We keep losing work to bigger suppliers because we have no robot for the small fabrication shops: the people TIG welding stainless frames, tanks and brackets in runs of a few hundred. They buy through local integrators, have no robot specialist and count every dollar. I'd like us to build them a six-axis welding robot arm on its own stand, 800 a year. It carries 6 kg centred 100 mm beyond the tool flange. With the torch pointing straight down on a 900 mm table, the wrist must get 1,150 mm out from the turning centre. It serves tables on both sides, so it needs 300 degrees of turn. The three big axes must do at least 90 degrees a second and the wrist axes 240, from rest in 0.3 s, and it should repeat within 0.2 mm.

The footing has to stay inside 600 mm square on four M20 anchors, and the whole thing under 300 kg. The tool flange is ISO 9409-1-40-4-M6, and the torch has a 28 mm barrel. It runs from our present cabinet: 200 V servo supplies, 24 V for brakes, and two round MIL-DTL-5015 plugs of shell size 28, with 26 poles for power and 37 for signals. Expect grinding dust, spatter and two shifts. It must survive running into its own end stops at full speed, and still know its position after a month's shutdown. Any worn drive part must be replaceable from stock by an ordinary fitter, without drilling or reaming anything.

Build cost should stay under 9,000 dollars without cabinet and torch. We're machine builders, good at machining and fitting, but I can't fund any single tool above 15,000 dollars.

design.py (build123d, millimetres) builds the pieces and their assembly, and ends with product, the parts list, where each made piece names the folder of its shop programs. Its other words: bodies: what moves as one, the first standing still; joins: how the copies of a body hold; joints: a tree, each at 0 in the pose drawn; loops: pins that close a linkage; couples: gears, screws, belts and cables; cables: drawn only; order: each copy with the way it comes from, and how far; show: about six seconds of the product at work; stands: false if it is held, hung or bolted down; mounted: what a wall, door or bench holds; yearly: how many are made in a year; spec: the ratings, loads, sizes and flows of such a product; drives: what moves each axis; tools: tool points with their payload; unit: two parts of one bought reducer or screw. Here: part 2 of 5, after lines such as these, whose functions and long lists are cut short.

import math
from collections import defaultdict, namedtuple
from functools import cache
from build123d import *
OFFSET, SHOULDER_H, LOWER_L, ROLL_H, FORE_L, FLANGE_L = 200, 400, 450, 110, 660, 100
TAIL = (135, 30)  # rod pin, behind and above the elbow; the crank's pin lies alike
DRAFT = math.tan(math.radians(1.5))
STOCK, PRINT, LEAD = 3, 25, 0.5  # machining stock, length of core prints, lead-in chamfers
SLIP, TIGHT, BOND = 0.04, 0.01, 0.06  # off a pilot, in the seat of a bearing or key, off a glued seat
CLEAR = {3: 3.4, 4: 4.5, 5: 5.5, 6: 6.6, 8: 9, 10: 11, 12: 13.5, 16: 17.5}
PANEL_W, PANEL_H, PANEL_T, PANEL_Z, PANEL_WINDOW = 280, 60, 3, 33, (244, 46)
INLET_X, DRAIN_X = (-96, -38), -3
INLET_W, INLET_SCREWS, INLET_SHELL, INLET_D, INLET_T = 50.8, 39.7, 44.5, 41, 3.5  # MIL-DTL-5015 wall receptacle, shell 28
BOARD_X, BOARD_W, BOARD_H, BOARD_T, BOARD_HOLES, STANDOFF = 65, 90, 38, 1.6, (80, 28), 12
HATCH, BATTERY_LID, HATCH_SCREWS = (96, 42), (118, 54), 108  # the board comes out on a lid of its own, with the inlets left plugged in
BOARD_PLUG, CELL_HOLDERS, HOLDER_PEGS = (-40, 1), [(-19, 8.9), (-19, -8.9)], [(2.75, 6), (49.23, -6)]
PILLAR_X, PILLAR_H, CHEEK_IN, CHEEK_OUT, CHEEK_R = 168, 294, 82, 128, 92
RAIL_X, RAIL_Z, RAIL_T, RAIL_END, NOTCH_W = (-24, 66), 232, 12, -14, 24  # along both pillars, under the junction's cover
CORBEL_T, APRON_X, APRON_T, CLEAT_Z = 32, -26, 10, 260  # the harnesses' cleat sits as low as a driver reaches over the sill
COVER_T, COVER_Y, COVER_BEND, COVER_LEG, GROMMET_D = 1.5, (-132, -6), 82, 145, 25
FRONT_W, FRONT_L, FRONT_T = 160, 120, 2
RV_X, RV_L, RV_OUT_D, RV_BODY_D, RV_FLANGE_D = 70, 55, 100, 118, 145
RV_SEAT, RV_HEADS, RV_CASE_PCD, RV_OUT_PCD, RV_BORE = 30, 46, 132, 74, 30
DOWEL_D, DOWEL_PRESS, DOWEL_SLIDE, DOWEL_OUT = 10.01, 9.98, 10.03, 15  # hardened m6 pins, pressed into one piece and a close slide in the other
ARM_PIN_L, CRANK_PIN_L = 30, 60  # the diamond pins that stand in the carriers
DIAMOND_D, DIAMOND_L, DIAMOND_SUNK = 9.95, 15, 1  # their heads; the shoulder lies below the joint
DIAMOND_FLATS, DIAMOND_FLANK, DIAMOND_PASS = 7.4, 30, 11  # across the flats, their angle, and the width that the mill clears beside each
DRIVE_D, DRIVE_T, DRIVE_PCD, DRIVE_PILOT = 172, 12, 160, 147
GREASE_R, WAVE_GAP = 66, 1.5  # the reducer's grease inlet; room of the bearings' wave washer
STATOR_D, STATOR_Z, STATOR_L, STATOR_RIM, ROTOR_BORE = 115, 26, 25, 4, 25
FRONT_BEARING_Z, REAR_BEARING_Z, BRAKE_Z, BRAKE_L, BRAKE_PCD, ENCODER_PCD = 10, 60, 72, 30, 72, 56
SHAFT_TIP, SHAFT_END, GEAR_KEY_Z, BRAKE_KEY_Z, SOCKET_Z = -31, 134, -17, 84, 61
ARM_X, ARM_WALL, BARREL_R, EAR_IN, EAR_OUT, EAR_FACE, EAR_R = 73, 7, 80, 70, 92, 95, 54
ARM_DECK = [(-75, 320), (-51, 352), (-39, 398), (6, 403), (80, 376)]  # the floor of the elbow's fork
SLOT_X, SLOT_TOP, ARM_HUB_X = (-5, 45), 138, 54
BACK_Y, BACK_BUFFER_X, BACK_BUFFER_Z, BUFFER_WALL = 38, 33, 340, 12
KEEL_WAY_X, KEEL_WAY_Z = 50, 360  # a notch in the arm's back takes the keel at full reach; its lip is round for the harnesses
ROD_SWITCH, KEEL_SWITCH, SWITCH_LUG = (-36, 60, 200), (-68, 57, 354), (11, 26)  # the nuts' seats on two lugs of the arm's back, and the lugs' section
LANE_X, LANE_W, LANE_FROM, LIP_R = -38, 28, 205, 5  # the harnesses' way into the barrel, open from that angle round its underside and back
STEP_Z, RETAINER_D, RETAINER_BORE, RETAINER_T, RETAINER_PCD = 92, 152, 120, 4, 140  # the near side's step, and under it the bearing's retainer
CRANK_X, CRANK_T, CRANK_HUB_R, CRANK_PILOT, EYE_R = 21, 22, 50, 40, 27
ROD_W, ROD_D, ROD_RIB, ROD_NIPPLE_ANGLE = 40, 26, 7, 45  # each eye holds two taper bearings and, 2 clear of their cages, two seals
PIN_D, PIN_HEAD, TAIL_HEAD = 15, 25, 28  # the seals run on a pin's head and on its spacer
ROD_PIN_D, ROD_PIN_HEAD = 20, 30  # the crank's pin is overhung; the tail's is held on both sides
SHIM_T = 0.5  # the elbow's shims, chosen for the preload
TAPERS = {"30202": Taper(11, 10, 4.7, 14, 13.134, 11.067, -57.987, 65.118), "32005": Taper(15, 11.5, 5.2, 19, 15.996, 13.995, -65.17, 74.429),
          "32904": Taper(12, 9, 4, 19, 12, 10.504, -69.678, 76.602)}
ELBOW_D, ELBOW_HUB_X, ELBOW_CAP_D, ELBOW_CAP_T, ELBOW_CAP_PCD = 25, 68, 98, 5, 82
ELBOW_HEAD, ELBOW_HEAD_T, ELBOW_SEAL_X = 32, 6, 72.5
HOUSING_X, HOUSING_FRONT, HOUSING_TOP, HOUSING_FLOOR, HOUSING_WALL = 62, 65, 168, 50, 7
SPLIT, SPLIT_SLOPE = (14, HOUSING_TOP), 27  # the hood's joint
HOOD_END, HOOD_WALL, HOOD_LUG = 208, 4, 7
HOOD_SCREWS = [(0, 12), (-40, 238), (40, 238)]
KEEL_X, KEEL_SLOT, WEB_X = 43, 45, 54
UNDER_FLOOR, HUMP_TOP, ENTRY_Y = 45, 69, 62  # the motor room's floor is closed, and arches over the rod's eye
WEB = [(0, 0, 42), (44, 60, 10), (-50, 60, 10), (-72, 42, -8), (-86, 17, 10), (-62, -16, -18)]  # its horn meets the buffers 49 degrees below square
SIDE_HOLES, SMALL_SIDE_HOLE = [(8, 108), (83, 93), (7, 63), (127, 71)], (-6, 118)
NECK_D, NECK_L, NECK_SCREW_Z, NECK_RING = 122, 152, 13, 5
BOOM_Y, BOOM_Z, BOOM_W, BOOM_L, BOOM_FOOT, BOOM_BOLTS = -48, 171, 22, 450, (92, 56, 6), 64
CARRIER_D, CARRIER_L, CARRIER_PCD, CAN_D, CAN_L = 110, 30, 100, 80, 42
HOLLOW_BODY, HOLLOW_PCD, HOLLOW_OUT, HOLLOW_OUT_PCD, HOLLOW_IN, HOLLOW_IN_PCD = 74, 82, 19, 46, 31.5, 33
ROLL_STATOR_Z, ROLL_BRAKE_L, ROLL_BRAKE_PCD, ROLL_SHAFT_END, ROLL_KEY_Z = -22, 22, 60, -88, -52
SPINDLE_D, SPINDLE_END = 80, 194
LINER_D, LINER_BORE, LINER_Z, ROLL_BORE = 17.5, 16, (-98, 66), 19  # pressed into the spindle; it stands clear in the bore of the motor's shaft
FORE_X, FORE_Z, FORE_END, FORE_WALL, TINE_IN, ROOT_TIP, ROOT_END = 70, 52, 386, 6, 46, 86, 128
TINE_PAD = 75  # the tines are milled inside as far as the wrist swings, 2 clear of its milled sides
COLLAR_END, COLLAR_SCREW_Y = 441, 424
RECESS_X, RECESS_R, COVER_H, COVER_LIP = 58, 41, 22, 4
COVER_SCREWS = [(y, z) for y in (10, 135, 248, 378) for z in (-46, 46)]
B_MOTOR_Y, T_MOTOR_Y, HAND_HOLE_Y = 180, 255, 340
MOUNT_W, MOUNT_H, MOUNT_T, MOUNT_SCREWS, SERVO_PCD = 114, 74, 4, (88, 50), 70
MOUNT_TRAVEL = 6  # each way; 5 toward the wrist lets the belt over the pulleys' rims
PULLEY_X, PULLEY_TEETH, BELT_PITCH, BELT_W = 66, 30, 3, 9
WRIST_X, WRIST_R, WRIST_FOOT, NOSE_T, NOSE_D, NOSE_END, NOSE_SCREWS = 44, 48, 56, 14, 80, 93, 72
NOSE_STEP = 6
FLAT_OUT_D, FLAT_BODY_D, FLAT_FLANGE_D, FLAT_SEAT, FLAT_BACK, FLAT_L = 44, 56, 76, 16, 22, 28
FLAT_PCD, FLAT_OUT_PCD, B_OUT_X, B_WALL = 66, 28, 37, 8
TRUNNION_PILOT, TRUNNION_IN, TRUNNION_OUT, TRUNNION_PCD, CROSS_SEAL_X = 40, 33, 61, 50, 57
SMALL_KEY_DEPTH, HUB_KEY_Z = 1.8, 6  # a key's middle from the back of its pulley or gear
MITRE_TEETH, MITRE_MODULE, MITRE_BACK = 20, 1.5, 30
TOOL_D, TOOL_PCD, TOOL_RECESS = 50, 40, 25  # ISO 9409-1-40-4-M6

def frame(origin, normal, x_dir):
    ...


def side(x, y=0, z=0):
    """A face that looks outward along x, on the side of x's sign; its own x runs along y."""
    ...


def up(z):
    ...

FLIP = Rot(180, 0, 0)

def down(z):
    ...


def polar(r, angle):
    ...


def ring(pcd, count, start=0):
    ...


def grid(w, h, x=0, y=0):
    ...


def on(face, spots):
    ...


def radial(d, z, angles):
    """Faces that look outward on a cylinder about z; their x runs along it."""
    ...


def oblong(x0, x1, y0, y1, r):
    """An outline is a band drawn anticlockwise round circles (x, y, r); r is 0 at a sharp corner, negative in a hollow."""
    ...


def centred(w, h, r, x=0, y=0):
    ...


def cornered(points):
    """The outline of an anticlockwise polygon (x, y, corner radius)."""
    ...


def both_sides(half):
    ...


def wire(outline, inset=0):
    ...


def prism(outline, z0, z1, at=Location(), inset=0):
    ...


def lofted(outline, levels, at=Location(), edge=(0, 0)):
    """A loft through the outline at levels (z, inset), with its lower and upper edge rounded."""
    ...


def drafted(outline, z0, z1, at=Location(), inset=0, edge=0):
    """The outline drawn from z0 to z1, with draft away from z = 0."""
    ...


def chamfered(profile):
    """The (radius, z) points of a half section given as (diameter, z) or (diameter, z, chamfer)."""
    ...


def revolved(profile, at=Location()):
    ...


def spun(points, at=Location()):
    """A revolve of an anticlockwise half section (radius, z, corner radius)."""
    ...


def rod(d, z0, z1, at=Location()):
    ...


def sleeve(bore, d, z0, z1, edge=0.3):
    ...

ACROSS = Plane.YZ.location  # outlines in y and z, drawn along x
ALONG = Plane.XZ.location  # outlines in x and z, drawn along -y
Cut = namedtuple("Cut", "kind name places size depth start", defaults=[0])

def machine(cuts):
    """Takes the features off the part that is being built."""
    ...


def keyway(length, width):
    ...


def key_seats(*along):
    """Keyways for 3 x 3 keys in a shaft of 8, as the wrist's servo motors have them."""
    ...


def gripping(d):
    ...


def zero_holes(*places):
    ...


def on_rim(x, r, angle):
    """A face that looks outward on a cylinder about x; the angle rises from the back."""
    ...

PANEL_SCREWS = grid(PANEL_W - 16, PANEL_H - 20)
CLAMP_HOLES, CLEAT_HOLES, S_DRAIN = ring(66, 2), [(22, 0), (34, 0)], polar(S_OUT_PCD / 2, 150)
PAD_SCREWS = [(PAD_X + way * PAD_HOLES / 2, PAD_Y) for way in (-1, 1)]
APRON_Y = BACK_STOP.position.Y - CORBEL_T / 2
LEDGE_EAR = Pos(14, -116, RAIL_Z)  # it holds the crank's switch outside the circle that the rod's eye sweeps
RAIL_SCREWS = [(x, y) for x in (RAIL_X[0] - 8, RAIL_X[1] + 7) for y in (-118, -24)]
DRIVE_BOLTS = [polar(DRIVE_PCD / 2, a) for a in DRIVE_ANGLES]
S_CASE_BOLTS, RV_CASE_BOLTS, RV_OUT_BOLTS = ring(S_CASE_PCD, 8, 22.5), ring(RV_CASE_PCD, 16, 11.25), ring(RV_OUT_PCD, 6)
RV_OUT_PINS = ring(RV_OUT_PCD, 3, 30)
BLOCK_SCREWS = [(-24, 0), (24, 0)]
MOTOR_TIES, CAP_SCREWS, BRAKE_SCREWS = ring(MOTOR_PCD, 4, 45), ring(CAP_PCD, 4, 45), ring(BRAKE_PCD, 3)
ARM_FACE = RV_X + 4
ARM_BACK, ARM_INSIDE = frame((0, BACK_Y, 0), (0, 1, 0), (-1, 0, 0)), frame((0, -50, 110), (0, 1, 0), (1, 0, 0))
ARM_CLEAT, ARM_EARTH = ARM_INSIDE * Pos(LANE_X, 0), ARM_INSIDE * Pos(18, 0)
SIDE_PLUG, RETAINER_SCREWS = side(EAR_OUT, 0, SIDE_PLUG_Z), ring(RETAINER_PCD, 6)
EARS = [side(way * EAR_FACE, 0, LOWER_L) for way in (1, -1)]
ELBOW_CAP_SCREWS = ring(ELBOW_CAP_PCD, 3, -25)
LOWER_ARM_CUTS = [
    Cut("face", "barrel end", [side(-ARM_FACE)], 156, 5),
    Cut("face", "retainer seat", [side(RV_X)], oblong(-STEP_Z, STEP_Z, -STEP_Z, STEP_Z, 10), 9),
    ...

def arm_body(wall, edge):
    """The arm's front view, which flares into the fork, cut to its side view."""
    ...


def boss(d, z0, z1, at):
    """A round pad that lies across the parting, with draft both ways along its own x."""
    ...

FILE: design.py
@cache
def lower_arm_skin():
    with BuildPart() as fork:
        add(prism(cornered([(*ARM_DECK[0], 0), (*ARM_DECK[1], 15), (*ARM_DECK[2], 8), (*ARM_DECK[3], 45), (*ARM_DECK[4], 0), (80, 560, 0), (-90, 560, 0)]), -100, 100, ACROSS))
        add(lofted(oblong(-EAR_IN, EAR_IN, 250, 600, 0), [(-100, -100 * DRAFT), (0, 0), (100, -100 * DRAFT)], ALONG), mode=Mode.INTERSECT)
        fillet([e for e in fork.edges() if abs(e.center().X) > 40 and e.bounding_box().max.Z < 410], 3)
    with BuildPart() as arm:
        add(arm_body(0, 5))
        add(fork.part, mode=Mode.SUBTRACT)
        add([boss(ELBOW_CAP_D - 2, -12, 2, ear) for ear in EARS])
        add([boss(146, -10, 2, side(way * ARM_FACE)) for way in (1, -1)])
        for x, y, z in (ROD_SWITCH, KEEL_SWITCH):
            add(drafted(oblong(-x - SWITCH_LUG[0], 2 - x, z - SWITCH_LUG[1] / 2, z + SWITCH_LUG[1] / 2, 4), 0, y - BACK_Y + 14, ARM_BACK * up(-3), edge=2))
    return arm.part


@cache
def lower_arm_cores():
    """The hollow of the arm, open at the barrel's ends, at the crank's slot with the harnesses' lane beside it, and under the elbow with the keel's notch."""
    slot = [(0, 0, BARREL_R + PRINT), (60, SLOT_TOP - 6, 5), (0, SLOT_TOP + 1, 0), (0, 9, 0), (-BARREL_R - PRINT - 1, 5, 0)]
    inner_y = BACK_Y - BUFFER_WALL
    with BuildPart() as notch:
        lip = [(5, KEEL_WAY_Z - 25, 8), (inner_y - 1, KEEL_WAY_Z - 25, 8), (inner_y - 1, KEEL_WAY_Z, LIP_R)]
        add(prism(cornered([*lip, (BACK_Y + PRINT, KEEL_WAY_Z + 1, 8), (BACK_Y + PRINT, 412, 8), (5, 414, 8)]), -60, 60, ACROSS))
        add(drafted(oblong(-KEEL_WAY_X, KEEL_WAY_X, 0, LOWER_L, 0), 0, 100, ARM_BACK * up(-BACK_Y)), mode=Mode.INTERSECT)
        fillet([e for e in notch.edges() if abs(e.center().X) > 40], 6)
    with BuildPart() as room:
        front = cornered(both_sides([(ARM_HUB_X, -120, 0), (ARM_HUB_X, 70, 20), (ARM_X - ARM_WALL - 1, 110, 20), (ARM_X - ARM_WALL - 1, 300, 20), (58, 340, 20), (58, 560, 0)]))
        add(drafted(front, -110, 110, ALONG))
        inside = [(0, 0, BARREL_R - ARM_WALL), (96, 122, -60 - ARM_WALL), (20, 300, 11), (inner_y + 20, BACK_BUFFER_Z - 18, -20), (inner_y - 5, 424, 5), (0, 425, 5), (-17, 424, 5),
                  (-42, 380, -20), (-37, 312, 20), (-87, 92, -20 - ARM_WALL)]
        add(prism(inside, -120, 120, ACROSS), mode=Mode.INTERSECT)
        fillet([e for e in room.edges() if abs(e.center().X) > 40 and max(abs((e @ t).Y) for t in (0, 0.5, 1)) > 0.01 and e.center().Z < 330], 3)
        add([prism(oblong(-14, 42, -11, 11, 5), -14, 0, ARM_CLEAT), rod(18, -14, 2, ARM_EARTH)], mode=Mode.SUBTRACT)
        add(boss(112, -25, PRINT, side(ARM_FACE)))
        add(boss(44, -25, PRINT, side(-ARM_FACE)))
        add(notch.part)
        with BuildPart():
            add(prism(slot, -60, 60, ACROSS))
            add(drafted(oblong(SLOT_X[0] - 2, SLOT_X[1] + 2, -150, 200, 0), -120, 120, ALONG), mode=Mode.INTERSECT)
        with BuildPart():
            add(prism(slot, -60, 60, ACROSS))
            add(drafted(oblong(LANE_X - LANE_W / 2 - 1.5, 0, -150, 200, 0), -120, 120, ALONG), mode=Mode.INTERSECT)
            lip_y, lip_z = polar(BARREL_R, LANE_FROM)
            add(prism(cornered([(-120, lip_z - 2, 0), (lip_y + LIP_R, lip_z, LIP_R), (lip_y + LIP_R, 10, 0), (-120, 10, 0)]), -60, 60, ACROSS), mode=Mode.SUBTRACT)
    return [room.part]


def make_lower_arm():
    with BuildPart() as arm:
        add(lower_arm_skin())
        add(lower_arm_cores(), mode=Mode.SUBTRACT)
        machine(LOWER_ARM_CUTS)
    return arm.part


CRANK_CUTS = [
    Cut("face", "inner face", [down(0)], centred(300, 160, 10, 55), 2),
    Cut("face", "outer face", [up(CRANK_T)], centred(300, 160, 10, 55), 2),
    Cut("seat", "shaft pilot", [up(CRANK_T)], CRANK_PILOT, CRANK_T + 0.5),
    Cut("tap through", "reducer bolts", on(up(CRANK_T), RV_OUT_BOLTS), 8, CRANK_T),
    Cut("ream", "reducer pins", on(up(CRANK_T), RV_OUT_PINS), DOWEL_SLIDE, CRANK_T),
    Cut("ream", "pin hole", on(up(CRANK_T), [TAIL]), ROD_PIN_D, CRANK_T),
]


@cache
def crank_skin():
    return drafted([(0, 0, CRANK_HUB_R), (*TAIL, EYE_R)], -CRANK_T / 2 - 2, CRANK_T / 2 + 2, up(CRANK_T / 2), edge=4)


def make_crank():
    with BuildPart() as crank:
        add(crank_skin())
        machine(CRANK_CUTS)
    return crank.part


ROD_EYES = [Pos(x, 0) * face for face in (up(ROD_W / 2), down(-ROD_W / 2)) for x in (0, LOWER_L)]
ROD_NIPPLES = [Pos(x, 0) * radial(2 * EYE_R, 0, [a])[0] for x, a in ((0, ROD_NIPPLE_ANGLE), (LOWER_L, 180 - ROD_NIPPLE_ANGLE))]
LINK_ROD_CUTS = [
    Cut("face", "eye", ROD_EYES, 2 * EYE_R + 6, 2),
    Cut("seat", "crank's bearing seat", ROD_EYES[::2], 37 - 3 * TIGHT, (ROD_W - ROD_RIB) / 2),
    Cut("seat", "tail's bearing seat", ROD_EYES[1::2], 35 - 3 * TIGHT, (ROD_W - ROD_RIB) / 2),
    Cut("bore", "pin way", on(up(ROD_RIB / 2), [(0, 0), (LOWER_L, 0)]), 29, ROD_RIB + 1),
    Cut("tap", "grease nipples", ROD_NIPPLES, 6, 6),
    Cut("drill", "grease ways", ROD_NIPPLES, 4, 13),
]


@cache
def link_rod_skin():
    with BuildPart() as link:
        half = ROD_W / 2 + 2
        eye = [(0, -half, 0), (EYE_R - 0.5, -half, 3), (EYE_R, 0, 0), (EYE_R - 0.5, half, 3), (0, half, 0)]
        add([spun(eye, Rot(0, 0, 180)), spun(eye, Pos(LOWER_L, 0))])
        with BuildSketch(Plane.YZ):
            Circle(ROD_D / 2)
        extrude(amount=LOWER_L)
    return link.part


def make_link_rod():
    with BuildPart() as link:
        add(link_rod_skin())
        machine(LINK_ROD_CUTS)
    return link.part


# ======== Elbow housing and hood
ROLL = frame((0, -HOUSING_FRONT, ROLL_H), (0, -1, 0), (1, 0, 0))
HOOD_FACE = Pos(0, *SPLIT) * Rot(-SPLIT_SLOPE, 0, 0)
CARRIER_BOLTS = ring(CARRIER_PCD, 4, 45)
BOOM_SEAT = Pos(0, BOOM_Y + 14, BOOM_Z)
BOOM_SCREWS = ring(BOOM_BOLTS, 2)
ELBOW_BLOCK, ELBOW_ENTRY = Pos(0, TAIL[0] + 5, HUMP_TOP), Pos(0, ENTRY_Y, HOUSING_FLOOR + 5)
ELBOW_EARTH = ELBOW_ENTRY * Pos(33, 26) * Rot(0, 0, 180)
HUB_ENDS, FITTING_HOLES = [side(ELBOW_HUB_X), side(-ELBOW_HUB_X)], [side(way * HOUSING_X, y, z) for way in (1, -1) for y, z in SIDE_HOLES]
ELBOW_HOUSING_CUTS = [
    Cut("face", "hub end", HUB_ENDS, 76, STOCK),
    Cut("ream", "elbow shaft", HUB_ENDS[1:], ELBOW_D, 2 * ELBOW_HUB_X),
    Cut("mouth", "elbow shaft", HUB_ENDS, ELBOW_D, LEAD),
    Cut("face", "keel's side", [side(way * KEEL_X, *TAIL) for way in (1, -1)], 32, 21),
    Cut("seat", "seats of pin's head and spacer", [side(KEEL_X, *TAIL)], TAIL_HEAD, KEEL_X + CRANK_X),
    Cut("ream", "tail pin", [Pos(-CRANK_X, *TAIL) * ACROSS], PIN_D, CRANK_T + 1),
    Cut("tap through", "fitting holes", FITTING_HOLES, 8, HOUSING_WALL + 1),
    Cut("tap through", "small fitting hole", [side(HOUSING_X, *SMALL_SIDE_HOLE)], 4, HOUSING_WALL + 1),
    zero_holes(on_rim(6 - ELBOW_HUB_X, 36, 0)),
    Cut("face", "front", [ROLL], NECK_D + 10, 5),
    Cut("seat", "roll carrier", [ROLL], CAN_D, 18, CAN_D - 10),
    Cut("tap through", "carrier bolts", on(ROLL, CARRIER_BOLTS), 5, 18),
    Cut("face", "boom seat", [BOOM_SEAT], centred(120, 80, 5), 5),
    Cut("tap", "boom bolts", on(BOOM_SEAT, BOOM_SCREWS), 8, 12),
    Cut("tap", "plug block", on(ELBOW_BLOCK, BLOCK_SCREWS), 4, 10),
    Cut("face", "entry and earth seat", [ELBOW_ENTRY], oblong(-47, 47, -19, 42, 10), STOCK),
    Cut("tap", "cable entry and earth", [*on(ELBOW_ENTRY, CLAMP_HOLES), ELBOW_EARTH], 5, 10),
    Cut("face", "hood joint", [HOOD_FACE], oblong(-80, 80, -14, 290, 5), 6),
    Cut("tap through", "front hood screw", on(HOOD_FACE, HOOD_SCREWS[:1]), 5, 17),
    Cut("tap", "rear hood screws", on(HOOD_FACE, HOOD_SCREWS[1:]), 5, 11),
]


def on_joint(along, above):
    point = (HOOD_FACE * Pos(0, along, above)).position
    return point.Y, point.Z


def shoulders(wall):
    """The cone by which the square housing runs into the round neck."""
    return spun([(0, -330, 0), (150 - wall, -330, 0), (150 - wall, -170, 0), (NECK_D / 2 - 1.5 - wall, 5, 0), (0, 5, 0)], ROLL * Rot(0, 0, -90))


@cache
def elbow_housing_skin():
    with BuildPart() as housing:
        box = cornered([(-120, 46, 0), (300, 36, 0), (300, HOUSING_TOP, 0), (-120, HOUSING_TOP, 0)])
        add(drafted(box, -HOUSING_X, HOUSING_X, ACROSS))
        long_edges = [e for e in housing.edges() if abs(e.center().X) > 60 and e.length > 300]
        fillet([e for e in long_edges if e.center().Z > 100], 16)
        fillet([e for e in housing.edges() if abs(e.center().X) > 60 and e.length > 300 and e.center().Z < 60], 8)
        ends = [(-HOUSING_FRONT - 4, 0, 0), (240, 0, 0), (*on_joint(262, 4), 0), (*on_joint(-40, 4), 0), (-HOUSING_FRONT - 4, 200, 0)]
        add(drafted(ends, -80, 80, ACROSS), mode=Mode.INTERSECT)
        add(shoulders(0), mode=Mode.INTERSECT)
        add(drafted(WEB, -WEB_X, WEB_X, ACROSS, edge=5))
        add([spun([(0, -20, 0), (38, -20, 0), (35, STOCK, 2), (0, STOCK, 0)], side(way * ELBOW_HUB_X)) for way in (1, -1)])
        add(drafted([(20, 20, 10), (*TAIL, 30), (218, 30, 10), (218, 45, 10), (20, 50, 10)], -KEEL_X - 2, KEEL_X + 2, ACROSS, edge=5))  # keel
        add(drafted(oblong(BOOM_Y - 15, BOOM_Y + 43, 150, BOOM_Z + 4, 4), -47, 47, ACROSS))  # the boom's pad
        add(boss(NECK_D + 1, -10, 2, ROLL))
    return housing.part

@cache
def elbow_housing_cores():
    """The motor room, open to the front and to the hood, the hollow of the web and the slot for rod and harnesses, with a chimney between them."""
    inner = HOUSING_X - HOUSING_WALL
    with BuildPart() as room:
        outline = [(-50, HOUSING_FLOOR + 3, 9), (188, HOUSING_FLOOR, 9), (*on_joint(198, PRINT + 5), 9), (*on_joint(44, PRINT + 5), 9), (*on_joint(31, 0), 4), (-50, 154, 9)]
        add(drafted(cornered(outline), -inner, inner, ACROSS, edge=5))
        add(shoulders(HOUSING_WALL + 1), mode=Mode.INTERSECT)
        add(boss(CAN_D - 6, -25, PRINT, ROLL))
        hump = cornered([(100, 40, 0), (175, 40, 0), (163, HUMP_TOP, 5), (113, HUMP_TOP, 5)])
        add([prism(hump, -32, 32, ACROSS), prism(oblong(-42, 42, -16, 36, 8), -10, 2, ELBOW_ENTRY)], mode=Mode.SUBTRACT)
        add(drafted([(0, 0, 34), (29, UNDER_FLOOR - 7, 8), (-33, UNDER_FLOOR - 7, 8)], 10 - WEB_X, WEB_X - 10, ACROSS, edge=4))
        slot = [(-40, -52, 6), (210, -52, 6), (202, UNDER_FLOOR - 8, 6), (169, UNDER_FLOOR + 2, -4), (*TAIL, EYE_R + 4), (102, UNDER_FLOOR + 4, -4), (15, UNDER_FLOOR - 6, 6), (-4, -13, 6)]
        add(drafted(slot, -KEEL_SLOT / 2, KEEL_SLOT / 2, ACROSS))
        add(rod(PIN_HEAD, -2, 4, side(-CRANK_X, *TAIL)), mode=Mode.SUBTRACT)  # the spacer's pad
        add(lofted(centred(26, 18, 8), [(-15, -3), (3, 0)], ELBOW_ENTRY))
    return [room.part]


def make_elbow_housing():
    with BuildPart() as housing:
        add(elbow_housing_skin())
        add(elbow_housing_cores(), mode=Mode.SUBTRACT)
        machine(ELBOW_HOUSING_CUTS)
    return housing.part


HOOD_CUTS = [
    Cut("face", "joint", [down(0)], oblong(-80, 80, -270, 20, 5), 2),
    Cut("drill", "screws", [Pos(x, y) * FLIP for x, y in HOOD_SCREWS], CLEAR[5], HOOD_LUG),
]


def hood_body(wall, low):
    """A wedge on the joint's plane whose top goes on from the housing's, with rounded ridge and corners."""
    ridge, heel = ((HOOD_FACE.inverse() * Pos(0, y, z)).position for y, z in ((HOOD_END + 16, HOUSING_TOP - 7), (HOOD_END - 4, 26)))
    toe = (HOOD_FACE.inverse() * Pos(0, -90, HOUSING_TOP + 3)).position
    with BuildPart() as body:
        add(prism(cornered([(toe.Y, toe.Z, 0), (heel.Y, heel.Z, 0), (ridge.Y, ridge.Z, 26)]), -80, 80, ACROSS, wall))
        add(lofted(centred(2 * HOUSING_X, 900, 0), [(-60, wall - 60 * DRAFT), (140, wall + 140 * DRAFT)]), mode=Mode.INTERSECT)
        fillet([e for e in body.edges() if abs(e.center().X) > 40 and e.center().Z > -20], 15 - wall)
        split(bisect_by=Plane.XY.offset(low), keep=Keep.TOP)
    return body.part


@cache
def hood_skin():
    with BuildPart() as room:
        add(hood_body(HOOD_WALL, -5))
        split(bisect_by=Plane((0, 26, 0), z_dir=(0, 1, -0.1)), keep=Keep.TOP)
    with BuildPart() as hood:
        add(hood_body(0, -2))
        split(bisect_by=Plane((0, 1, 0), z_dir=(0, 1, -0.1)), keep=Keep.TOP)
        add(drafted(oblong(-52, 52, 204, 247, 8), 0, HOOD_LUG + 2, up(-2)))
        add(revolved([(0, 0), (17, 0), (16, HOOD_LUG), (0, HOOD_LUG)], Pos(*HOOD_SCREWS[0])))
        add(revolved([(0, HOOD_LUG), (11, HOOD_LUG), (13, 20), (0, 20)], Pos(*HOOD_SCREWS[0])), mode=Mode.SUBTRACT)
        add(room.part, mode=Mode.SUBTRACT)
    return hood.part


def make_hood():
    with BuildPart() as hood:
        add(hood_skin())
        machine(HOOD_CUTS)
    return hood.part


# ======== Forearm and its covers
COLLAR = frame((0, COLLAR_END, 0), (0, 1, 0), (-1, 0, 0))
COLLAR_ANGLES = range(0, 360, 30)
COLLAR_SCREWS = [COLLAR * p for p in radial(NECK_D, COLLAR_SCREW_Y - COLLAR_END, COLLAR_ANGLES)]
SOCKET_DEPTH = COLLAR_END - (FORE_L - HOUSING_FRONT - SPINDLE_END)
DRIVE_PINS = ring(68, 2, 90)
FLAT_BOLTS, FLAT_OUT_BOLTS = ring(FLAT_PCD, 8, 22.5), ring(FLAT_OUT_PCD, 6)
B_MOUNT, T_MOUNT = side(-RECESS_X, B_MOTOR_Y), side(RECESS_X, T_MOTOR_Y)
FORE_BLOCK, FORE_CLIP, FORE_EARTH = (side(-RECESS_X, y, z) * Rot(0, 0, turn) for y, z, turn in ((254, 0, 90), (296, -3.5, 90), (298, 29, -90)))
FORE_SIDES, TINE_PLUG = [side(FORE_X), side(-FORE_X)], Pos(RECESS_X - 2, 0, FORE_Z)
RECESS = [(0, 0, RECESS_R), (FORE_END - 24, 12 - RECESS_R, 12), (FORE_END - 24, RECESS_R - 12, 12)]
FOREARM_CUTS = [
    Cut("face", "cover seat", FORE_SIDES, oblong(-70, 410, -70, 70, 5), 5),
    Cut("pocket", "belt recess", FORE_SIDES, RECESS, FORE_X - RECESS_X),
    Cut("tap", "cover screws", [p for face in FORE_SIDES for p in on(face, COVER_SCREWS)], 4, 10),
    Cut("tap through", "motor plate", on(B_MOUNT, grid(*MOUNT_SCREWS)) + on(T_MOUNT, grid(*MOUNT_SCREWS)), 4, 10),
    Cut("tap through", "plug block", on(FORE_BLOCK, BLOCK_SCREWS), 4, 10),
    Cut("tap through", "cable clip and earth", [FORE_CLIP, FORE_EARTH], 5, 10),
    Cut("seat", "trunnion bearing", [side(RECESS_X)], gripping(78), 10),
    Cut("bore", "trunnion way", [side(RECESS_X - 10)], 73, 3),
    Cut("bore", "reducer flange", [side(-RECESS_X)], FLAT_FLANGE_D + 1, RECESS_X - B_OUT_X - FLAT_SEAT),
    Cut("seat", "reducer bore", [side(-B_OUT_X - FLAT_SEAT)], FLAT_BODY_D, 9),
    Cut("tap through", "reducer screws", on(side(-B_OUT_X - FLAT_SEAT), FLAT_BOLTS), 3, 8),
    Cut("pocket", "tines' inner faces", on(up(FORE_Z), ring(2 * TINE_IN - 20, 2)), oblong(-10, 10, -FORE_Z - 12, ROOT_TIP - 1, 9.5), 2 * FORE_Z + 1),
    Cut("tap", "fitting hole", [TINE_PLUG], 6, 6.5),
    Cut("face", "collar", [COLLAR], NECK_D + 10, 5),
    Cut("seat", "spindle socket", [COLLAR], SPINDLE_D, SOCKET_DEPTH, 44),
    Cut("dowel", "drive pins", on(COLLAR * up(-SOCKET_DEPTH), DRIVE_PINS), 6 + 2 * TIGHT, 9),
    Cut("sink", "collar screws", COLLAR_SCREWS, CLEAR[6], 23, 15),
    zero_holes(*[COLLAR * p for p in radial(NECK_D, -4.5, [0])], on_rim(-TINE_IN - 6, FORE_Z, -90)),
]


@cache
def forearm_skin():
    with BuildPart() as gap:
        root = cornered([(-80, -70, 0), (ROOT_END + 18, -70, 0), (ROOT_TIP, -10, 12), (ROOT_TIP, 10, 12), (ROOT_END + 18, 70, 0), (-80, 70, 0)])
        add(prism(root, -60, 60, ACROSS))
        tines = both_sides([(TINE_IN - STOCK, -300, 0), (TINE_IN - STOCK, TINE_PAD - 6, 0), (TINE_IN + 0.5, TINE_PAD, 0), (TINE_IN + 0.5, 300, 0)])
        add(Solid.make_loft([wire([(x + math.copysign(z * DRAFT, x), y, r) for x, y, r in tines]).moved(up(z)) for z in (-80, 0, 80)], ruled=True), mode=Mode.INTERSECT)
        fillet([e for e in gap.edges() if abs(e.center().X) > 40 and e.center().Y > 80], 3)
    with BuildPart() as arm:
        add(prism([(0, 0, FORE_Z), (FORE_END - 4, 4 - FORE_Z, 4), (FORE_END - 2.5, 0, 4), (FORE_END - 4, FORE_Z - 4, 4)], -90, 90, ACROSS))
        add(drafted(centred(2 * FORE_X + 8, 1000, 0), -60, 60), mode=Mode.INTERSECT)
        add(gap.part, mode=Mode.SUBTRACT)
        with BuildPart():
            add(spun([(0, -80, 0), (FORE_Z - 4, -80, 0), (NECK_D / 2, -32, 30), (NECK_D / 2, 10, 0), (0, 10, 0)], COLLAR * Rot(0, 0, 45)))
            add(drafted(oblong(-90, 90, 300, COLLAR_END + 4, 0), -70, 70), mode=Mode.INTERSECT)
    return arm.part


@cache
def forearm_cores():
    """The motor room, with a window for each motor, two hand holes and the way through the collar."""
    inner = FORE_Z - FORE_WALL
    with BuildPart() as room:
        outline = cornered([(ROOT_TIP + 7, -7, 8), (ROOT_END + 3, -inner, 8), (FORE_END - 8, -inner, 8), (FORE_END - 8, inner, 8), (ROOT_END + 3, inner, 8), (ROOT_TIP + 7, 7, 8)])
        add(lofted(outline, [(8 - RECESS_X, 0), (RECESS_X - 8, 0)], ACROSS, (4, 4)))
        with BuildPart():
            add([prism(centred(62 + 2 * MOUNT_TRAVEL, 66, 5), -15, 60, mount) for mount in (B_MOUNT, T_MOUNT)])
            add([prism(RECESS, STOCK, 60, side(way * RECESS_X), STOCK) for way in (1, -1)])
            add(prism(centred(56, 60, 10, HAND_HOLE_Y), -120, 120, ACROSS))
            add(drafted(centred(2 * (FORE_X + PRINT), 1000, 0), -60, 60), mode=Mode.INTERSECT)
        add(rod(48, -75, 0, COLLAR))
        add(boss(SPINDLE_D - 6, STOCK - SOCKET_DEPTH, PRINT, COLLAR * Rot(0, 0, 90)))
    return [room.part]


def make_forearm():
    with BuildPart() as arm:
        add(forearm_skin())
        add(forearm_cores(), mode=Mode.SUBTRACT)
        machine(FOREARM_CUTS)
    return arm.part


SIDE_COVER_CUTS = [
    Cut("face", "joint", [down(0)], oblong(-70, 410, -70, 70, 5), 2),
    Cut("face", "screw notches", on(up(COVER_LIP), COVER_SCREWS), 13, COVER_H - COVER_LIP),
    Cut("drill", "screws", on(up(COVER_LIP), COVER_SCREWS), CLEAR[4], COVER_LIP),
]


@cache
def side_cover_skin():
    def outline(inset, end):
        r = FORE_Z - inset
        return wire([(0, 0, r), (FORE_END - end - 5, 5 - r, 5), (FORE_END - end - 5, r - 5, 5)])

    def shell(levels, edge):
        solid = Solid.make_loft([outline(inset, end).moved(up(z)) for z, inset, end in levels], ruled=True)
        return solid.fillet(edge, solid.faces().sort_by(Axis.Z)[-1].edges())

    with BuildPart() as cover:
        add(shell([(-2, 0, 0), (COVER_LIP + 0.5, 0.3, 0.3)], 1))
        add(shell([(1, 3, 1), (COVER_H, 13, 4)], 4))
        fillet(cover.edges(Select.NEW), 1.5)
        add(shell([(-3, 14, 7), (COVER_H - 3.5, 18, 9)], 3), mode=Mode.SUBTRACT)
    return cover.part


def make_side_cover():
    with BuildPart() as cover:
        add(side_cover_skin())
        machine(SIDE_COVER_CUTS)
    return cover.part


# ======== Wrist
NOSE_HOLES, TRUNNION_BOLTS = grid(NOSE_SCREWS, NOSE_SCREWS), ring(TRUNNION_PCD, 4, 45)
WRIST_NIPPLE = frame((-22, 3 - WRIST_R, 0), (0, -1, 0), (1, 0, 0))
WRIST_VENT = frame((18, WRIST_R + 1, 0), (0, 1, 0), (1, 0, 0))
WRIST_BODY_CUTS = [
    Cut("face", "side", [side(WRIST_X), side(-WRIST_X)], centred(120, 140, 5), 2),
    Cut("seat", "trunnion pilot", [side(WRIST_X)], TRUNNION_PILOT, 14, 30),
    Cut("face", "screw seat", [frame((B_WALL - B_OUT_X, 0, 0), (1, 0, 0), (0, 1, 0))], 38, 2),
    Cut("bore", "reducer relief", [side(-WRIST_X)], FLAT_BODY_D + 2, 4.5),
    Cut("seat", "reducer pilot", [side(4.5 - WRIST_X)], FLAT_OUT_D, WRIST_X - B_OUT_X - 4.5),
    Cut("drill", "reducer screws", on(side(-B_OUT_X), FLAT_OUT_BOLTS), CLEAR[4], B_WALL + 1),
    Cut("tap through", "trunnion screws", on(side(WRIST_X), TRUNNION_BOLTS), 4, 13),
    Cut("face", "foot", [down(-WRIST_FOOT)], centred(110, 110, 5), 5),
    Cut("seat", "twist reducer", [down(-WRIST_FOOT)], FLAT_BODY_D, 7),
    Cut("bore", "gear way", [down(7 - WRIST_FOOT)], 38, 18),
    Cut("tap", "reducer screws", on(down(-WRIST_FOOT), FLAT_BOLTS), 3, 7),
    Cut("tap", "nose screws", on(down(-WRIST_FOOT), NOSE_HOLES), 5, 13),
    Cut("face", "nipple seat", [WRIST_NIPPLE], 15, 4),
    Cut("tap through", "grease nipple", [WRIST_NIPPLE], 6, 9),
    Cut("tap through", "grease vent", [WRIST_VENT], 6, 11),
    zero_holes(on_rim(8 - WRIST_X, WRIST_R, 0)),
]
NOSE_L = NOSE_END - WRIST_FOOT
WRIST_NOSE_CUTS = [
    Cut("face", "joint", [down(0)], centred(110, 110, 5), 2),
    Cut("pocket", "flanks", on(down(0), ring(2 * WRIST_X + 20, 2)), centred(20, 110, 9.5), NOSE_T + 1),
    Cut("seat", "reducer flange", [down(0)], FLAT_FLANGE_D + 0.1, 10, 56),
    Cut("seat", "seal seat", [up(NOSE_L)], 72, 8, 56),
    Cut("drill", "screws", on(down(0), NOSE_HOLES), CLEAR[5], NOSE_T),
    zero_holes(*radial(NOSE_D + 1, NOSE_L - 13, [270])),
]


@cache
def wrist_body_skin():
    foot = -WRIST_FOOT - 4
    return drafted([(0, 0, WRIST_R + 1), (-WRIST_X + 3, foot + 4, 4), (WRIST_X - 3, foot + 4, 4)], -WRIST_X - 2, WRIST_X + 2, ACROSS, edge=2.5)


@cache
def wrist_body_cores():
    floor = B_WALL - B_OUT_X + 1.5
    return [spun([(0, floor, 0), (39, floor, 5), (39, WRIST_X - 12, 5), (17.5, WRIST_X - 12, 3), (16, WRIST_X + 40, 0), (0, WRIST_X + 40, 0)], ACROSS)]


def make_wrist_body():
    with BuildPart() as wrist:
        add(wrist_body_skin())
        add(wrist_body_cores(), mode=Mode.SUBTRACT)
        machine(WRIST_BODY_CUTS)
    return wrist.part


@cache
def wrist_nose_skin():
    with BuildPart() as nose:
        add(drafted(centred(2 * WRIST_X + 6, 2 * WRIST_X + 2, 7), 0, NOSE_STEP + 2, up(-2)))
        add(drafted(centred(2 * WRIST_X + 5, 2 * WRIST_X, 7), 0, NOSE_T + 2, up(-2), edge=1.5))
        add(spun([(0, 0, 0), (NOSE_D / 2 + 1, 0, 0), (NOSE_D / 2, NOSE_L, 2), (0, NOSE_L, 0)]))
        fillet(nose.edges(Select.NEW), 2)
        add(revolved([(0, -3), (60, -3), (63, NOSE_L + 1), (0, NOSE_L + 1)]), mode=Mode.SUBTRACT)
    return nose.part


def make_wrist_nose():
    with BuildPart() as nose:
        add(wrist_nose_skin())
        machine(WRIST_NOSE_CUTS)
    return nose.part


# ======== Turned pieces: half sections (diameter, z, chamfer), and what mill and drill add
DRIVE_FLANGE = [(35, -2, 1), (DRIVE_PILOT - SLIP, -2, LEAD), (DRIVE_PILOT - SLIP, 0), (DRIVE_D, 0, 1), (DRIVE_D, DRIVE_T, 1), (STATOR_D, DRIVE_T),
                (STATOR_D, 16, LEAD), (56, 16), (56, 22, LEAD), (42 + TIGHT, 22, LEAD), (42 + TIGHT, FRONT_BEARING_Z - WAVE_GAP), (35, FRONT_BEARING_Z - WAVE_GAP)]
GREASE_PORT = radial(DRIVE_D, DRIVE_T / 2, [0])[0]
DRIVE_FLANGE_CUTS = [
    Cut("bore", "counterbores", on(down(-2), MOTOR_TIES), 10, 7),
    Cut("drill", "housing screws", on(down(5), MOTOR_TIES), CLEAR[5], DRIVE_T - 5),
    Cut("drill", "bolt ring", on(down(0), DRIVE_BOLTS), CLEAR[6], DRIVE_T),
    Cut("blind", "grease inlet", [Pos(GREASE_R, 0) * down(-2)], 5, 10),
    Cut("tap", "grease port", [GREASE_PORT], 6, 8),
    Cut("blind", "grease way", [GREASE_PORT], 3, DRIVE_D / 2 - GREASE_R - 1),
]
MOTOR_SHAFT = [(0, SHAFT_TIP), (13.98, SHAFT_TIP, LEAD), (13.98, -5), (20 + TIGHT, -5, 1), (20 + TIGHT, 22), (26.8, 22), (26.8, STATOR_Z - 2),
               (ROTOR_BORE - BOND, STATOR_Z - 2), (ROTOR_BORE - BOND, 55, LEAD), (22, 55), (22, REAR_BEARING_Z), (17 + TIGHT, REAR_BEARING_Z),
               (17 + TIGHT, 71, LEAD), (13.98, 71), (13.98, 100, LEAD), (9.98, 100), (9.98, SHAFT_END, LEAD), (0, SHAFT_END)]
MOTOR_KEYS = radial(14, GEAR_KEY_Z, [0]) + radial(14, BRAKE_KEY_Z, [0])
MOTOR_SHAFT_CUTS = [Cut("pocket", "keyways", MOTOR_KEYS, keyway(16, 5 - TIGHT), 3), Cut("tap", "end screw", [down(SHAFT_TIP)], 4, 10)]  # DIN 6885
CRANK_FACE = CRANK_X + CRANK_T
CRANK_SEAT = RV_OUT_D + 1.5 * TIGHT  # k5
CRANK_SHAFT = [(20, CRANK_FACE - 8), (CRANK_PILOT - SLIP, CRANK_FACE - 8, 1), (CRANK_PILOT - SLIP, CRANK_FACE), (RV_OUT_D - 0.5, CRANK_FACE, 1), (RV_OUT_D - 0.5, RV_X - 16),
               (CRANK_SEAT, RV_X - 14), (CRANK_SEAT, RV_X, LEAD), (RV_BORE - SLIP, RV_X), (RV_BORE - SLIP, RV_X + 3, LEAD), (20, RV_X + 3)]
CRANK_SHAFT_CUTS = [Cut("drill", "reducer bolts", on(up(RV_X), RV_OUT_BOLTS), CLEAR[8], RV_X - CRANK_FACE), Cut("ream", "reducer pins", on(up(RV_X), RV_OUT_PINS), DOWEL_PRESS, RV_X - CRANK_FACE)]
CONE_X = ROD_RIB / 2 + 11.75  # over the cones of a 30202 pair
PIN_END = CRANK_FACE + 19
PIN_SHANK = [(PIN_HEAD, -CONE_X, 1), (PIN_D - 0.02, -CONE_X), (PIN_D - 0.02, CRANK_FACE - 3, 1), (12, CRANK_FACE - 3), (12, PIN_END, 1.2), (0, PIN_END)]
ROD_CONE_X = ROD_RIB / 2 + 12  # over the cones of a 32904 pair
ROD_PIN_END = CRANK_FACE + 24.5
ROD_PIN = [(0, -CONE_X - 7), (ROD_PIN_HEAD, -CONE_X - 7, 1), (ROD_PIN_HEAD, -ROD_CONE_X, 1), (ROD_PIN_D - 0.02, -ROD_CONE_X), (ROD_PIN_D - 0.02, CRANK_FACE - 3, 1),
           (16, CRANK_FACE - 3), (16, ROD_PIN_END, 1.5), (0, ROD_PIN_END)]
ROD_PIN_CUTS = [Cut("pocket", "driver slot", [down(-CONE_X - 7)], keyway(ROD_PIN_HEAD + 8, 3), 3)]
TAIL_PIN = [(0, -KEEL_X), (TAIL_HEAD - 0.02, -KEEL_X, 1), (TAIL_HEAD - 0.02, -CRANK_X - 1, LEAD), (PIN_HEAD, -CRANK_X - 1), *PIN_SHANK]  # its long head bears in the keel's second cheek
TAIL_PIN_CUTS = [Cut("pocket", "driver slot", [down(-KEEL_X)], keyway(TAIL_HEAD + 8, 3), 3)]
ROD_SPACER = sleeve(PIN_D + 0.1, PIN_HEAD, CONE_X, CRANK_X, LEAD)
CONE_GAP = CONE_X - TAPERS["30202"].cone  # matched for the preload, so that the nut draws the pin solid
CONE_SPACER = [(PIN_D + 0.1, -CONE_GAP, LEAD), (20, -CONE_GAP), (28.5, -1), (28.5, 1), (20, CONE_GAP), (PIN_D + 0.1, CONE_GAP, LEAD)]  # its rim centres it and parts the grease
CRANK_SPACER = sleeve(ROD_PIN_D + 0.1, ROD_PIN_HEAD, ROD_CONE_X, CRANK_X, LEAD)
CRANK_CONE_GAP = ROD_CONE_X - TAPERS["32904"].cone
CRANK_CONE_SPACER = [(ROD_PIN_D + 0.1, -CRANK_CONE_GAP, LEAD), (23.5, -CRANK_CONE_GAP), (28.5, -1), (28.5, 1), (23.5, CRANK_CONE_GAP), (ROD_PIN_D + 0.1, CRANK_CONE_GAP, LEAD)]
CUP_X = EAR_FACE - 2  # backs of the cups of the elbow's 32005 pair
ELBOW_SEAT, ELBOW_STACK = ELBOW_D - TIGHT, CUP_X  # g5; its screw draws cones, spacers and housing solid against its head
ELBOW_SHAFT = [(0, -ELBOW_STACK - ELBOW_HEAD_T), (ELBOW_HEAD, -ELBOW_STACK - ELBOW_HEAD_T, LEAD), (ELBOW_HEAD, -ELBOW_STACK), (ELBOW_SEAT, -ELBOW_STACK),
               (ELBOW_SEAT, CUP_X - 2, 1), (0, CUP_X - 2)]
ELBOW_SHAFT_CUTS = [Cut("tap", "end screw", [up(CUP_X - 2)], 8, 20)]
END_WASHER_CUTS = [Cut("sink", "screw", [up(ELBOW_HEAD_T)], CLEAR[8], ELBOW_HEAD_T, 2.24 * 8)]
ELBOW_SPACER = sleeve(ELBOW_D + 0.1, 30, ELBOW_HUB_X, CUP_X - 15)
ELBOW_CAP = [(0, 5), (41, 5), (41, SHIM_T - 2), (47 - SLIP, SHIM_T - 2, LEAD), (47 - SLIP, 0), (ELBOW_CAP_D, 0, LEAD), (ELBOW_CAP_D, ELBOW_CAP_T, 1.5), (72, ELBOW_CAP_T), (64, 13, 2), (0, 13)]
ELBOW_CAP_CUTS = [Cut("drill", "screws", on(up(ELBOW_CAP_T), ELBOW_CAP_SCREWS), CLEAR[5], ELBOW_CAP_T)]
HOLLOW_BOLTS, HOLLOW_OUT_BOLTS, HOLLOW_IN_BOLTS = ring(HOLLOW_PCD, 8, 22.5), ring(HOLLOW_OUT_PCD, 8), ring(HOLLOW_IN_PCD, 4, 45)
ROLL_BRAKE_SCREWS, ROLL_ENCODER_SCREWS, NECK_ANGLES = ring(ROLL_BRAKE_PCD, 3), ring(ROLL_BRAKE_PCD, 2, 90), (30, 90, 150, 210, 330)  # the horn stands at 270
ROLL_CARRIER = [(gripping(37), -CAN_L, LEAD), (CAN_D - SLIP, -CAN_L, 1), (CAN_D - SLIP, 0), (CARRIER_D - SLIP, 0, LEAD), (CARRIER_D - SLIP, CARRIER_L, LEAD),
                (HOLLOW_BODY, CARRIER_L, LEAD), (HOLLOW_BODY, 3), (70 + BOND, 3, LEAD), (70 + BOND, ROLL_STATOR_Z), (69, ROLL_STATOR_Z), (69, -30), (33, -30),
                (33, 7 - CAN_L), (gripping(37), 7 - CAN_L)]
ROLL_LEAD_WAY = radial(CAN_D, -CAN_L, [180])  # the winding's lead lies below the pilot while this slides into its seat
ROLL_CARRIER_CUTS = [
    Cut("pocket", "lead groove", ROLL_LEAD_WAY, keyway(2 * (CAN_L + ROLL_STATOR_Z) - 1, 8), 8),
    Cut("drill", "housing bolts", on(up(CARRIER_L), CARRIER_BOLTS), CLEAR[5], CARRIER_L),
    Cut("tap", "reducer screws", on(up(CARRIER_L), HOLLOW_BOLTS), 4, 9),
    Cut("tap through", "brake screws", on(down(-CAN_L), ROLL_BRAKE_SCREWS), 3, 12),
    Cut("tap", "neck screws", radial(CARRIER_D, NECK_SCREW_Z, NECK_ANGLES), 5, 12),
]
NECK = [(CARRIER_D, 0, LEAD), (NECK_D, 0, 1), (NECK_D, NECK_L - NECK_RING, LEAD), (NECK_D - 3, NECK_L - NECK_RING), (NECK_D - 3, NECK_L, LEAD),
        (gripping(100), NECK_L, 1), (gripping(100), NECK_L - 22), (97, NECK_L - 22), (97, CARRIER_L + 7), (CARRIER_D, CARRIER_L + 7)]
NECK_SCREWS, NECK_PLUG = radial(NECK_D, NECK_SCREW_Z, NECK_ANGLES), radial(NECK_D, NECK_L - 11, [0])[0]  # the plug lets grease in between bearing and seal
NECK_CUTS = [
    Cut("sink", "screws", NECK_SCREWS, CLEAR[5], 7, 12.4),
    Cut("tap", "grease plug", [NECK_PLUG], 6, 6.5),
    Cut("drill", "grease way", [NECK_PLUG], 2, 12),
    zero_holes(*radial(NECK_D, NECK_L - 10, [180])),
]
SPINDLE_Z = CARRIER_L + HOLLOW_OUT
ROLL_SPINDLE = [(LINER_BORE + 1, SPINDLE_Z - 2.5), (32 - SLIP, SPINDLE_Z - 2.5, LEAD), (32 - SLIP, SPINDLE_Z), (68, SPINDLE_Z, 1), (68, NECK_L - 28),
                (SPINDLE_D + TIGHT, NECK_L - 28, 1), (SPINDLE_D + TIGHT, NECK_L + 1), (SPINDLE_D - SLIP, NECK_L + 2), (SPINDLE_D - SLIP, SPINDLE_END, 1),
                (58, SPINDLE_END, LEAD), (58, SPINDLE_Z + 10), (LINER_BORE + 1, SPINDLE_Z + 10)]
ROLL_SPINDLE_CUTS = [
    Cut("drill", "reducer screws", on(down(SPINDLE_Z), HOLLOW_OUT_BOLTS), CLEAR[4], 10),
    Cut("seat", "liner seat", [down(SPINDLE_Z - 2.5)], LINER_D - 2 * TIGHT, 13),
    Cut("dowel", "drive pins", on(up(SPINDLE_END), DRIVE_PINS), 6, 9),
    Cut("tap through", "collar screws", radial(SPINDLE_D, FORE_L - HOUSING_FRONT - COLLAR_SCREW_Y, COLLAR_ANGLES), 6, 12),
]
ROLL_SHAFT = [(ROLL_BORE, ROLL_SHAFT_END), (24.98, ROLL_SHAFT_END, LEAD), (24.98, -CAN_L - 1), (25 + TIGHT, -CAN_L), (25 + TIGHT, ROLL_STATOR_Z), (40 - BOND, ROLL_STATOR_Z, LEAD),
              (40 - BOND, ROLL_STATOR_Z + 12), (44, ROLL_STATOR_Z + 12), (44, CARRIER_L - HOLLOW_IN, LEAD), (21 - SLIP, CARRIER_L - HOLLOW_IN), (21 - SLIP, 2, 0.3), (ROLL_BORE, 2)]
ROLL_KEY = radial(25, ROLL_KEY_Z, [0])
ROLL_SHAFT_CUTS = [Cut("drill", "reducer screws", on(up(CARRIER_L - HOLLOW_IN), HOLLOW_IN_BOLTS), CLEAR[3], 23), Cut("pocket", "keyway", ROLL_KEY, keyway(10, 3 - TIGHT), 1.8)]
TRUNNION = [(gripping(22), TRUNNION_IN, LEAD), (TRUNNION_PILOT - SLIP, TRUNNION_IN, LEAD), (TRUNNION_PILOT - SLIP, WRIST_X), (60 + TIGHT, WRIST_X, LEAD), (60 + TIGHT, RECESS_X),
            (64, RECESS_X), (64, TRUNNION_OUT, LEAD), (34, TRUNNION_OUT), (34, CROSS_SEAL_X + 7, LEAD), (gripping(22), CROSS_SEAL_X + 7, LEAD),
            (gripping(22), CROSS_SEAL_X - 7), (18, CROSS_SEAL_X - 7), (18, TRUNNION_IN + 7), (gripping(22), TRUNNION_IN + 7)]
TRUNNION_CUTS = [Cut("drill", "screws", on(up(TRUNNION_OUT), TRUNNION_BOLTS), CLEAR[4], TRUNNION_OUT - WRIST_X)]
MITRE_SCREW_Z, PULLEY_SCREW_Z = MITRE_BACK - 5, 3.75
CROSS_SEAT = 8 + 0.7 * TIGHT  # k5
CROSS_SHAFT = [(0, 12), (7.98, 12, LEAD), (7.98, TRUNNION_IN - 1), (CROSS_SEAT, TRUNNION_IN), (CROSS_SEAT, TRUNNION_IN + 7), (11, TRUNNION_IN + 7), (11, CROSS_SEAL_X - 7),
               (CROSS_SEAT, CROSS_SEAL_X - 7), (CROSS_SEAT, CROSS_SEAL_X + 7), (7.98, CROSS_SEAL_X + 8), (7.98, PULLEY_X + 19, LEAD), (0, PULLEY_X + 19)]
CROSS_SHAFT_CUTS = [key_seats(MITRE_BACK - HUB_KEY_Z, PULLEY_X + HUB_KEY_Z)]
GEAR_SPACER = [(8.1, MITRE_BACK), (12, MITRE_BACK, 0.3), (12, TRUNNION_IN, 0.3), (8.1, TRUNNION_IN)]  # matched to put each mitre gear's back within 0.05 of its mounting distance
T_OUT_Z = -WRIST_FOOT - FLAT_BACK
T_OUT_BOLTS, TOOL_BOLTS, TOOL_DOWEL = ring(17, 6), ring(TOOL_PCD, 4, 45), ring(TOOL_PCD, 1)
T_OUT_PINS = ring(33, 2, 90)
TOOL_FLANGE = [(0, 12 - FLANGE_L), (TOOL_RECESS, 12 - FLANGE_L), (TOOL_RECESS, -FLANGE_L, LEAD), (TOOL_D, -FLANGE_L, LEAD), (TOOL_D, T_OUT_Z + 2, LEAD),
               (FLAT_OUT_D, T_OUT_Z + 2, 0.3), (FLAT_OUT_D, T_OUT_Z), (0, T_OUT_Z)]
TOOL_FLANGE_CUTS = [
    Cut("drill", "reducer screws", on(down(12 - FLANGE_L), T_OUT_BOLTS), CLEAR[4], 10),
    Cut("tap", "tool screws", on(down(-FLANGE_L), TOOL_BOLTS), 6, 12),
    Cut("dowel", "tool dowel", on(down(-FLANGE_L), TOOL_DOWEL), 6, 9),
    Cut("dowel", "drive pins", on(up(T_OUT_Z), T_OUT_PINS), 6, 9),
    zero_holes(*radial(TOOL_D, -(FLANGE_L + NOSE_END) / 2, [90])),
]


def diamond_profile(length):
    """A dowel's shank, and a head that is a little thinner."""
    return [(0, 0), (DOWEL_D, 0, 1), (DOWEL_D, length - DIAMOND_L - 1), (DIAMOND_D, length - DIAMOND_L), (DIAMOND_D, length, 1), (0, length)]


def diamond_flats(length):
    """Four flats leave two lands of the head, along y."""
    places = [Rot(0, 0, turn + way * DIAMOND_FLANK) * up(length) for turn in (0, 180) for way in (1, -1)]
    return [Cut("pocket", "flats", places, [(DIAMOND_FLATS / 2 + DIAMOND_PASS / 2, way * DIAMOND_FLATS / 2, DIAMOND_PASS / 2) for way in (-1, 1)], DIAMOND_L)]


def turned(profile, cuts=()):
    with BuildPart() as piece:
        with BuildSketch(Plane.XZ):
            Polygon(*chamfered(profile), align=None)
        revolve(axis=Axis.Z)
        machine(cuts)
    return piece.part


def make_drive_flange():
    return turned(DRIVE_FLANGE, DRIVE_FLANGE_CUTS)


def make_motor_shaft():
    return turned(MOTOR_SHAFT, MOTOR_SHAFT_CUTS)


def make_crank_shaft():
    return turned(CRANK_SHAFT, CRANK_SHAFT_CUTS)


def make_arm_diamond_pin():
    return turned(diamond_profile(ARM_PIN_L), diamond_flats(ARM_PIN_L))


def make_crank_diamond_pin():
    return turned(diamond_profile(CRANK_PIN_L), diamond_flats(CRANK_PIN_L))


def make_rod_pin():
    return turned(ROD_PIN, ROD_PIN_CUTS)


def make_tail_pin():
    return turned(TAIL_PIN, TAIL_PIN_CUTS)


def make_rod_spacer():
    return turned(ROD_SPACER)

def make_cone_spacer():
    return turned(CONE_SPACER)


def make_crank_spacer():
    return turned(CRANK_SPACER)


def make_crank_cone_spacer():
    return turned(CRANK_CONE_SPACER)


def make_elbow_shaft():
    return turned(ELBOW_SHAFT, ELBOW_SHAFT_CUTS)


def make_elbow_spacer():
    return turned(ELBOW_SPACER)


def make_elbow_cap():
    return turned(ELBOW_CAP, ELBOW_CAP_CUTS)


def make_roll_carrier():
    return turned(ROLL_CARRIER, ROLL_CARRIER_CUTS)


def make_neck():
    return turned(NECK, NECK_CUTS)


def make_roll_spindle():
    return turned(ROLL_SPINDLE, ROLL_SPINDLE_CUTS)


def make_roll_shaft():
    return turned(ROLL_SHAFT, ROLL_SHAFT_CUTS)


def make_trunnion():
    return turned(TRUNNION, TRUNNION_CUTS)


def make_cross_shaft():
    return turned(CROSS_SHAFT, CROSS_SHAFT_CUTS)


def make_gear_spacer():
    return turned(GEAR_SPACER)


def make_tool_flange():
    return turned(TOOL_FLANGE, TOOL_FLANGE_CUTS)


def make_cable_liner():
    return turned([(LINER_BORE, LINER_Z[0]), (LINER_D, LINER_Z[0]), (LINER_D, LINER_Z[1]), (LINER_BORE, LINER_Z[1])])


# ======== Sheet and sawn pieces
INLET_HOLES = [spot for x in INLET_X for spot in grid(INLET_SCREWS, INLET_SCREWS, x)]
CONNECTOR_PLATE_CUTS = [Cut("tap through", "inlet and lid screws", on(up(PANEL_T), INLET_HOLES) + on(Pos(BOARD_X, 0, PANEL_T), ring(HATCH_SCREWS, 2)), 4, PANEL_T),
                        Cut("tap through", "grease drain", [Pos(DRAIN_X, 0, PANEL_T)], 6, PANEL_T)]


def plate(w, h, t, holes, r=4, y=0):
    """A flat plate with round corners; holes: {diameter: spots}."""
    with BuildPart() as piece:
        with BuildSketch():
            with Locations((0, y)):
                RectangleRounded(w, h, r)
            for d, spots in holes.items():
                with Locations(spots):
                    Circle(d / 2, mode=Mode.SUBTRACT)
        extrude(amount=t)
    return piece.part


def connector_blank():
    with BuildPart() as panel:
        add(plate(PANEL_W, PANEL_H, PANEL_T, {CLEAR[5]: PANEL_SCREWS, INLET_D + 0.5: [(x, 0) for x in INLET_X]}))
        add(prism(centred(*HATCH, 3, BOARD_X), 0, PANEL_T), mode=Mode.SUBTRACT)
    return panel.part


def make_connector_plate():
    with BuildPart() as panel:
        add(connector_blank())
        machine(CONNECTOR_PLATE_CUTS)
    return panel.part


def make_battery_lid():
    return plate(*BATTERY_LID, PANEL_T, {CLEAR[4]: ring(HATCH_SCREWS, 2), CLEAR[3]: grid(*BOARD_HOLES)})


def make_battery_board():
    return plate(BOARD_W, BOARD_H, BOARD_T, {3.2: grid(*BOARD_HOLES), 2.64: [(x + u, y + v) for x, y in CELL_HOLDERS for u, v in HOLDER_PEGS]}, 2)


FRONT_NOTCH = oblong(-ROD_W / 2 - 4, CRANK_FACE + 4, FRONT_L - 14, FRONT_L + 20, 5)  # lets crank and rod reach their buffer


def make_front_plate():
    with BuildPart() as front:
        add(plate(FRONT_W, FRONT_L, FRONT_T, {CLEAR[6]: PAD_SCREWS}, y=FRONT_L / 2 + 1))
        add(prism(FRONT_NOTCH, 0, FRONT_T), mode=Mode.SUBTRACT)
    return front.part


# The junction cover shuts the room between the pillars, in which the turret's plug block stands
COVER_W, COVER_HOLE = 2 * CHEEK_IN - 2, (62, 100)
COVER_KNEE = Pos(0, COVER_Y[1], RAIL_Z) * Rot(-COVER_BEND, 0, 0)  # its y runs down the leg
COVER_NOTCHES = [oblong(-COVER_W, LANE_X - 0.5, COVER_Y[0] - 10, -36, 2), oblong(-COVER_W, RAIL_X[0], APRON_Y - NOTCH_W, APRON_Y + APRON_T + 2, 2),
                 centred(24, 56, 2, LEDGE_EAR.position.X, COVER_Y[0])]  # round corbel, harnesses, apron and switch


def make_junction_cover():
    outer_knee = (COVER_Y[1] + COVER_T * math.tan(math.radians(COVER_BEND / 2)), RAIL_Z + COVER_T, 2 * COVER_T)
    toe = [(*tuple((COVER_KNEE * Pos(0, COVER_LEG, t)).position)[1:], 0) for t in (0, COVER_T)]
    with BuildPart() as cover:
        add(prism(cornered([(COVER_Y[0], RAIL_Z, 0), (COVER_Y[1], RAIL_Z, COVER_T), *toe, outer_knee, (COVER_Y[0], RAIL_Z + COVER_T, 0)]), -COVER_W / 2, COVER_W / 2, ACROSS))
        add([prism(notch, RAIL_Z, RAIL_Z + COVER_T) for notch in COVER_NOTCHES], mode=Mode.SUBTRACT)
        add([rod(CLEAR[4], 0, COVER_T, p) for p in on(up(RAIL_Z), RAIL_SCREWS)] + [rod(GROMMET_D, -1, 3, COVER_KNEE * Pos(*COVER_HOLE))], mode=Mode.SUBTRACT)
    return cover.part


def disc(d, t, holes):
    """A round plate; holes: {diameter: spots}."""
    with BuildPart() as piece:
        with BuildSketch():
            Circle(d / 2)
            for size, spots in holes.items():
                with Locations(spots):
                    Circle(size / 2, mode=Mode.SUBTRACT)
        extrude(amount=t)
    return piece.part


def make_bearing_retainer():
    return disc(RETAINER_D, RETAINER_T, {RETAINER_BORE: [(0, 0)], CLEAR[4]: RETAINER_SCREWS})


def end_washer_blank():
    return disc(ELBOW_HEAD, ELBOW_HEAD_T, {})


def make_end_washer():
    with BuildPart() as washer:
        add(end_washer_blank())
        machine(END_WASHER_CUTS)
    return washer.part


def make_boom_foot():
    return plate(*BOOM_FOOT, {CLEAR[8]: BOOM_SCREWS})


def make_motor_plate():
    with BuildPart() as mount:
        add(plate(MOUNT_W, MOUNT_H, MOUNT_T, {50.2: [(0, 0)], CLEAR[4]: ring(SERVO_PCD, 4, 45)}))
        with BuildSketch():
            with Locations(grid(*MOUNT_SCREWS)):
                SlotOverall(CLEAR[4] + 2 * MOUNT_TRAVEL, CLEAR[4])  # to fit and tighten the belt
        extrude(amount=MOUNT_T, mode=Mode.SUBTRACT)
    return mount.part
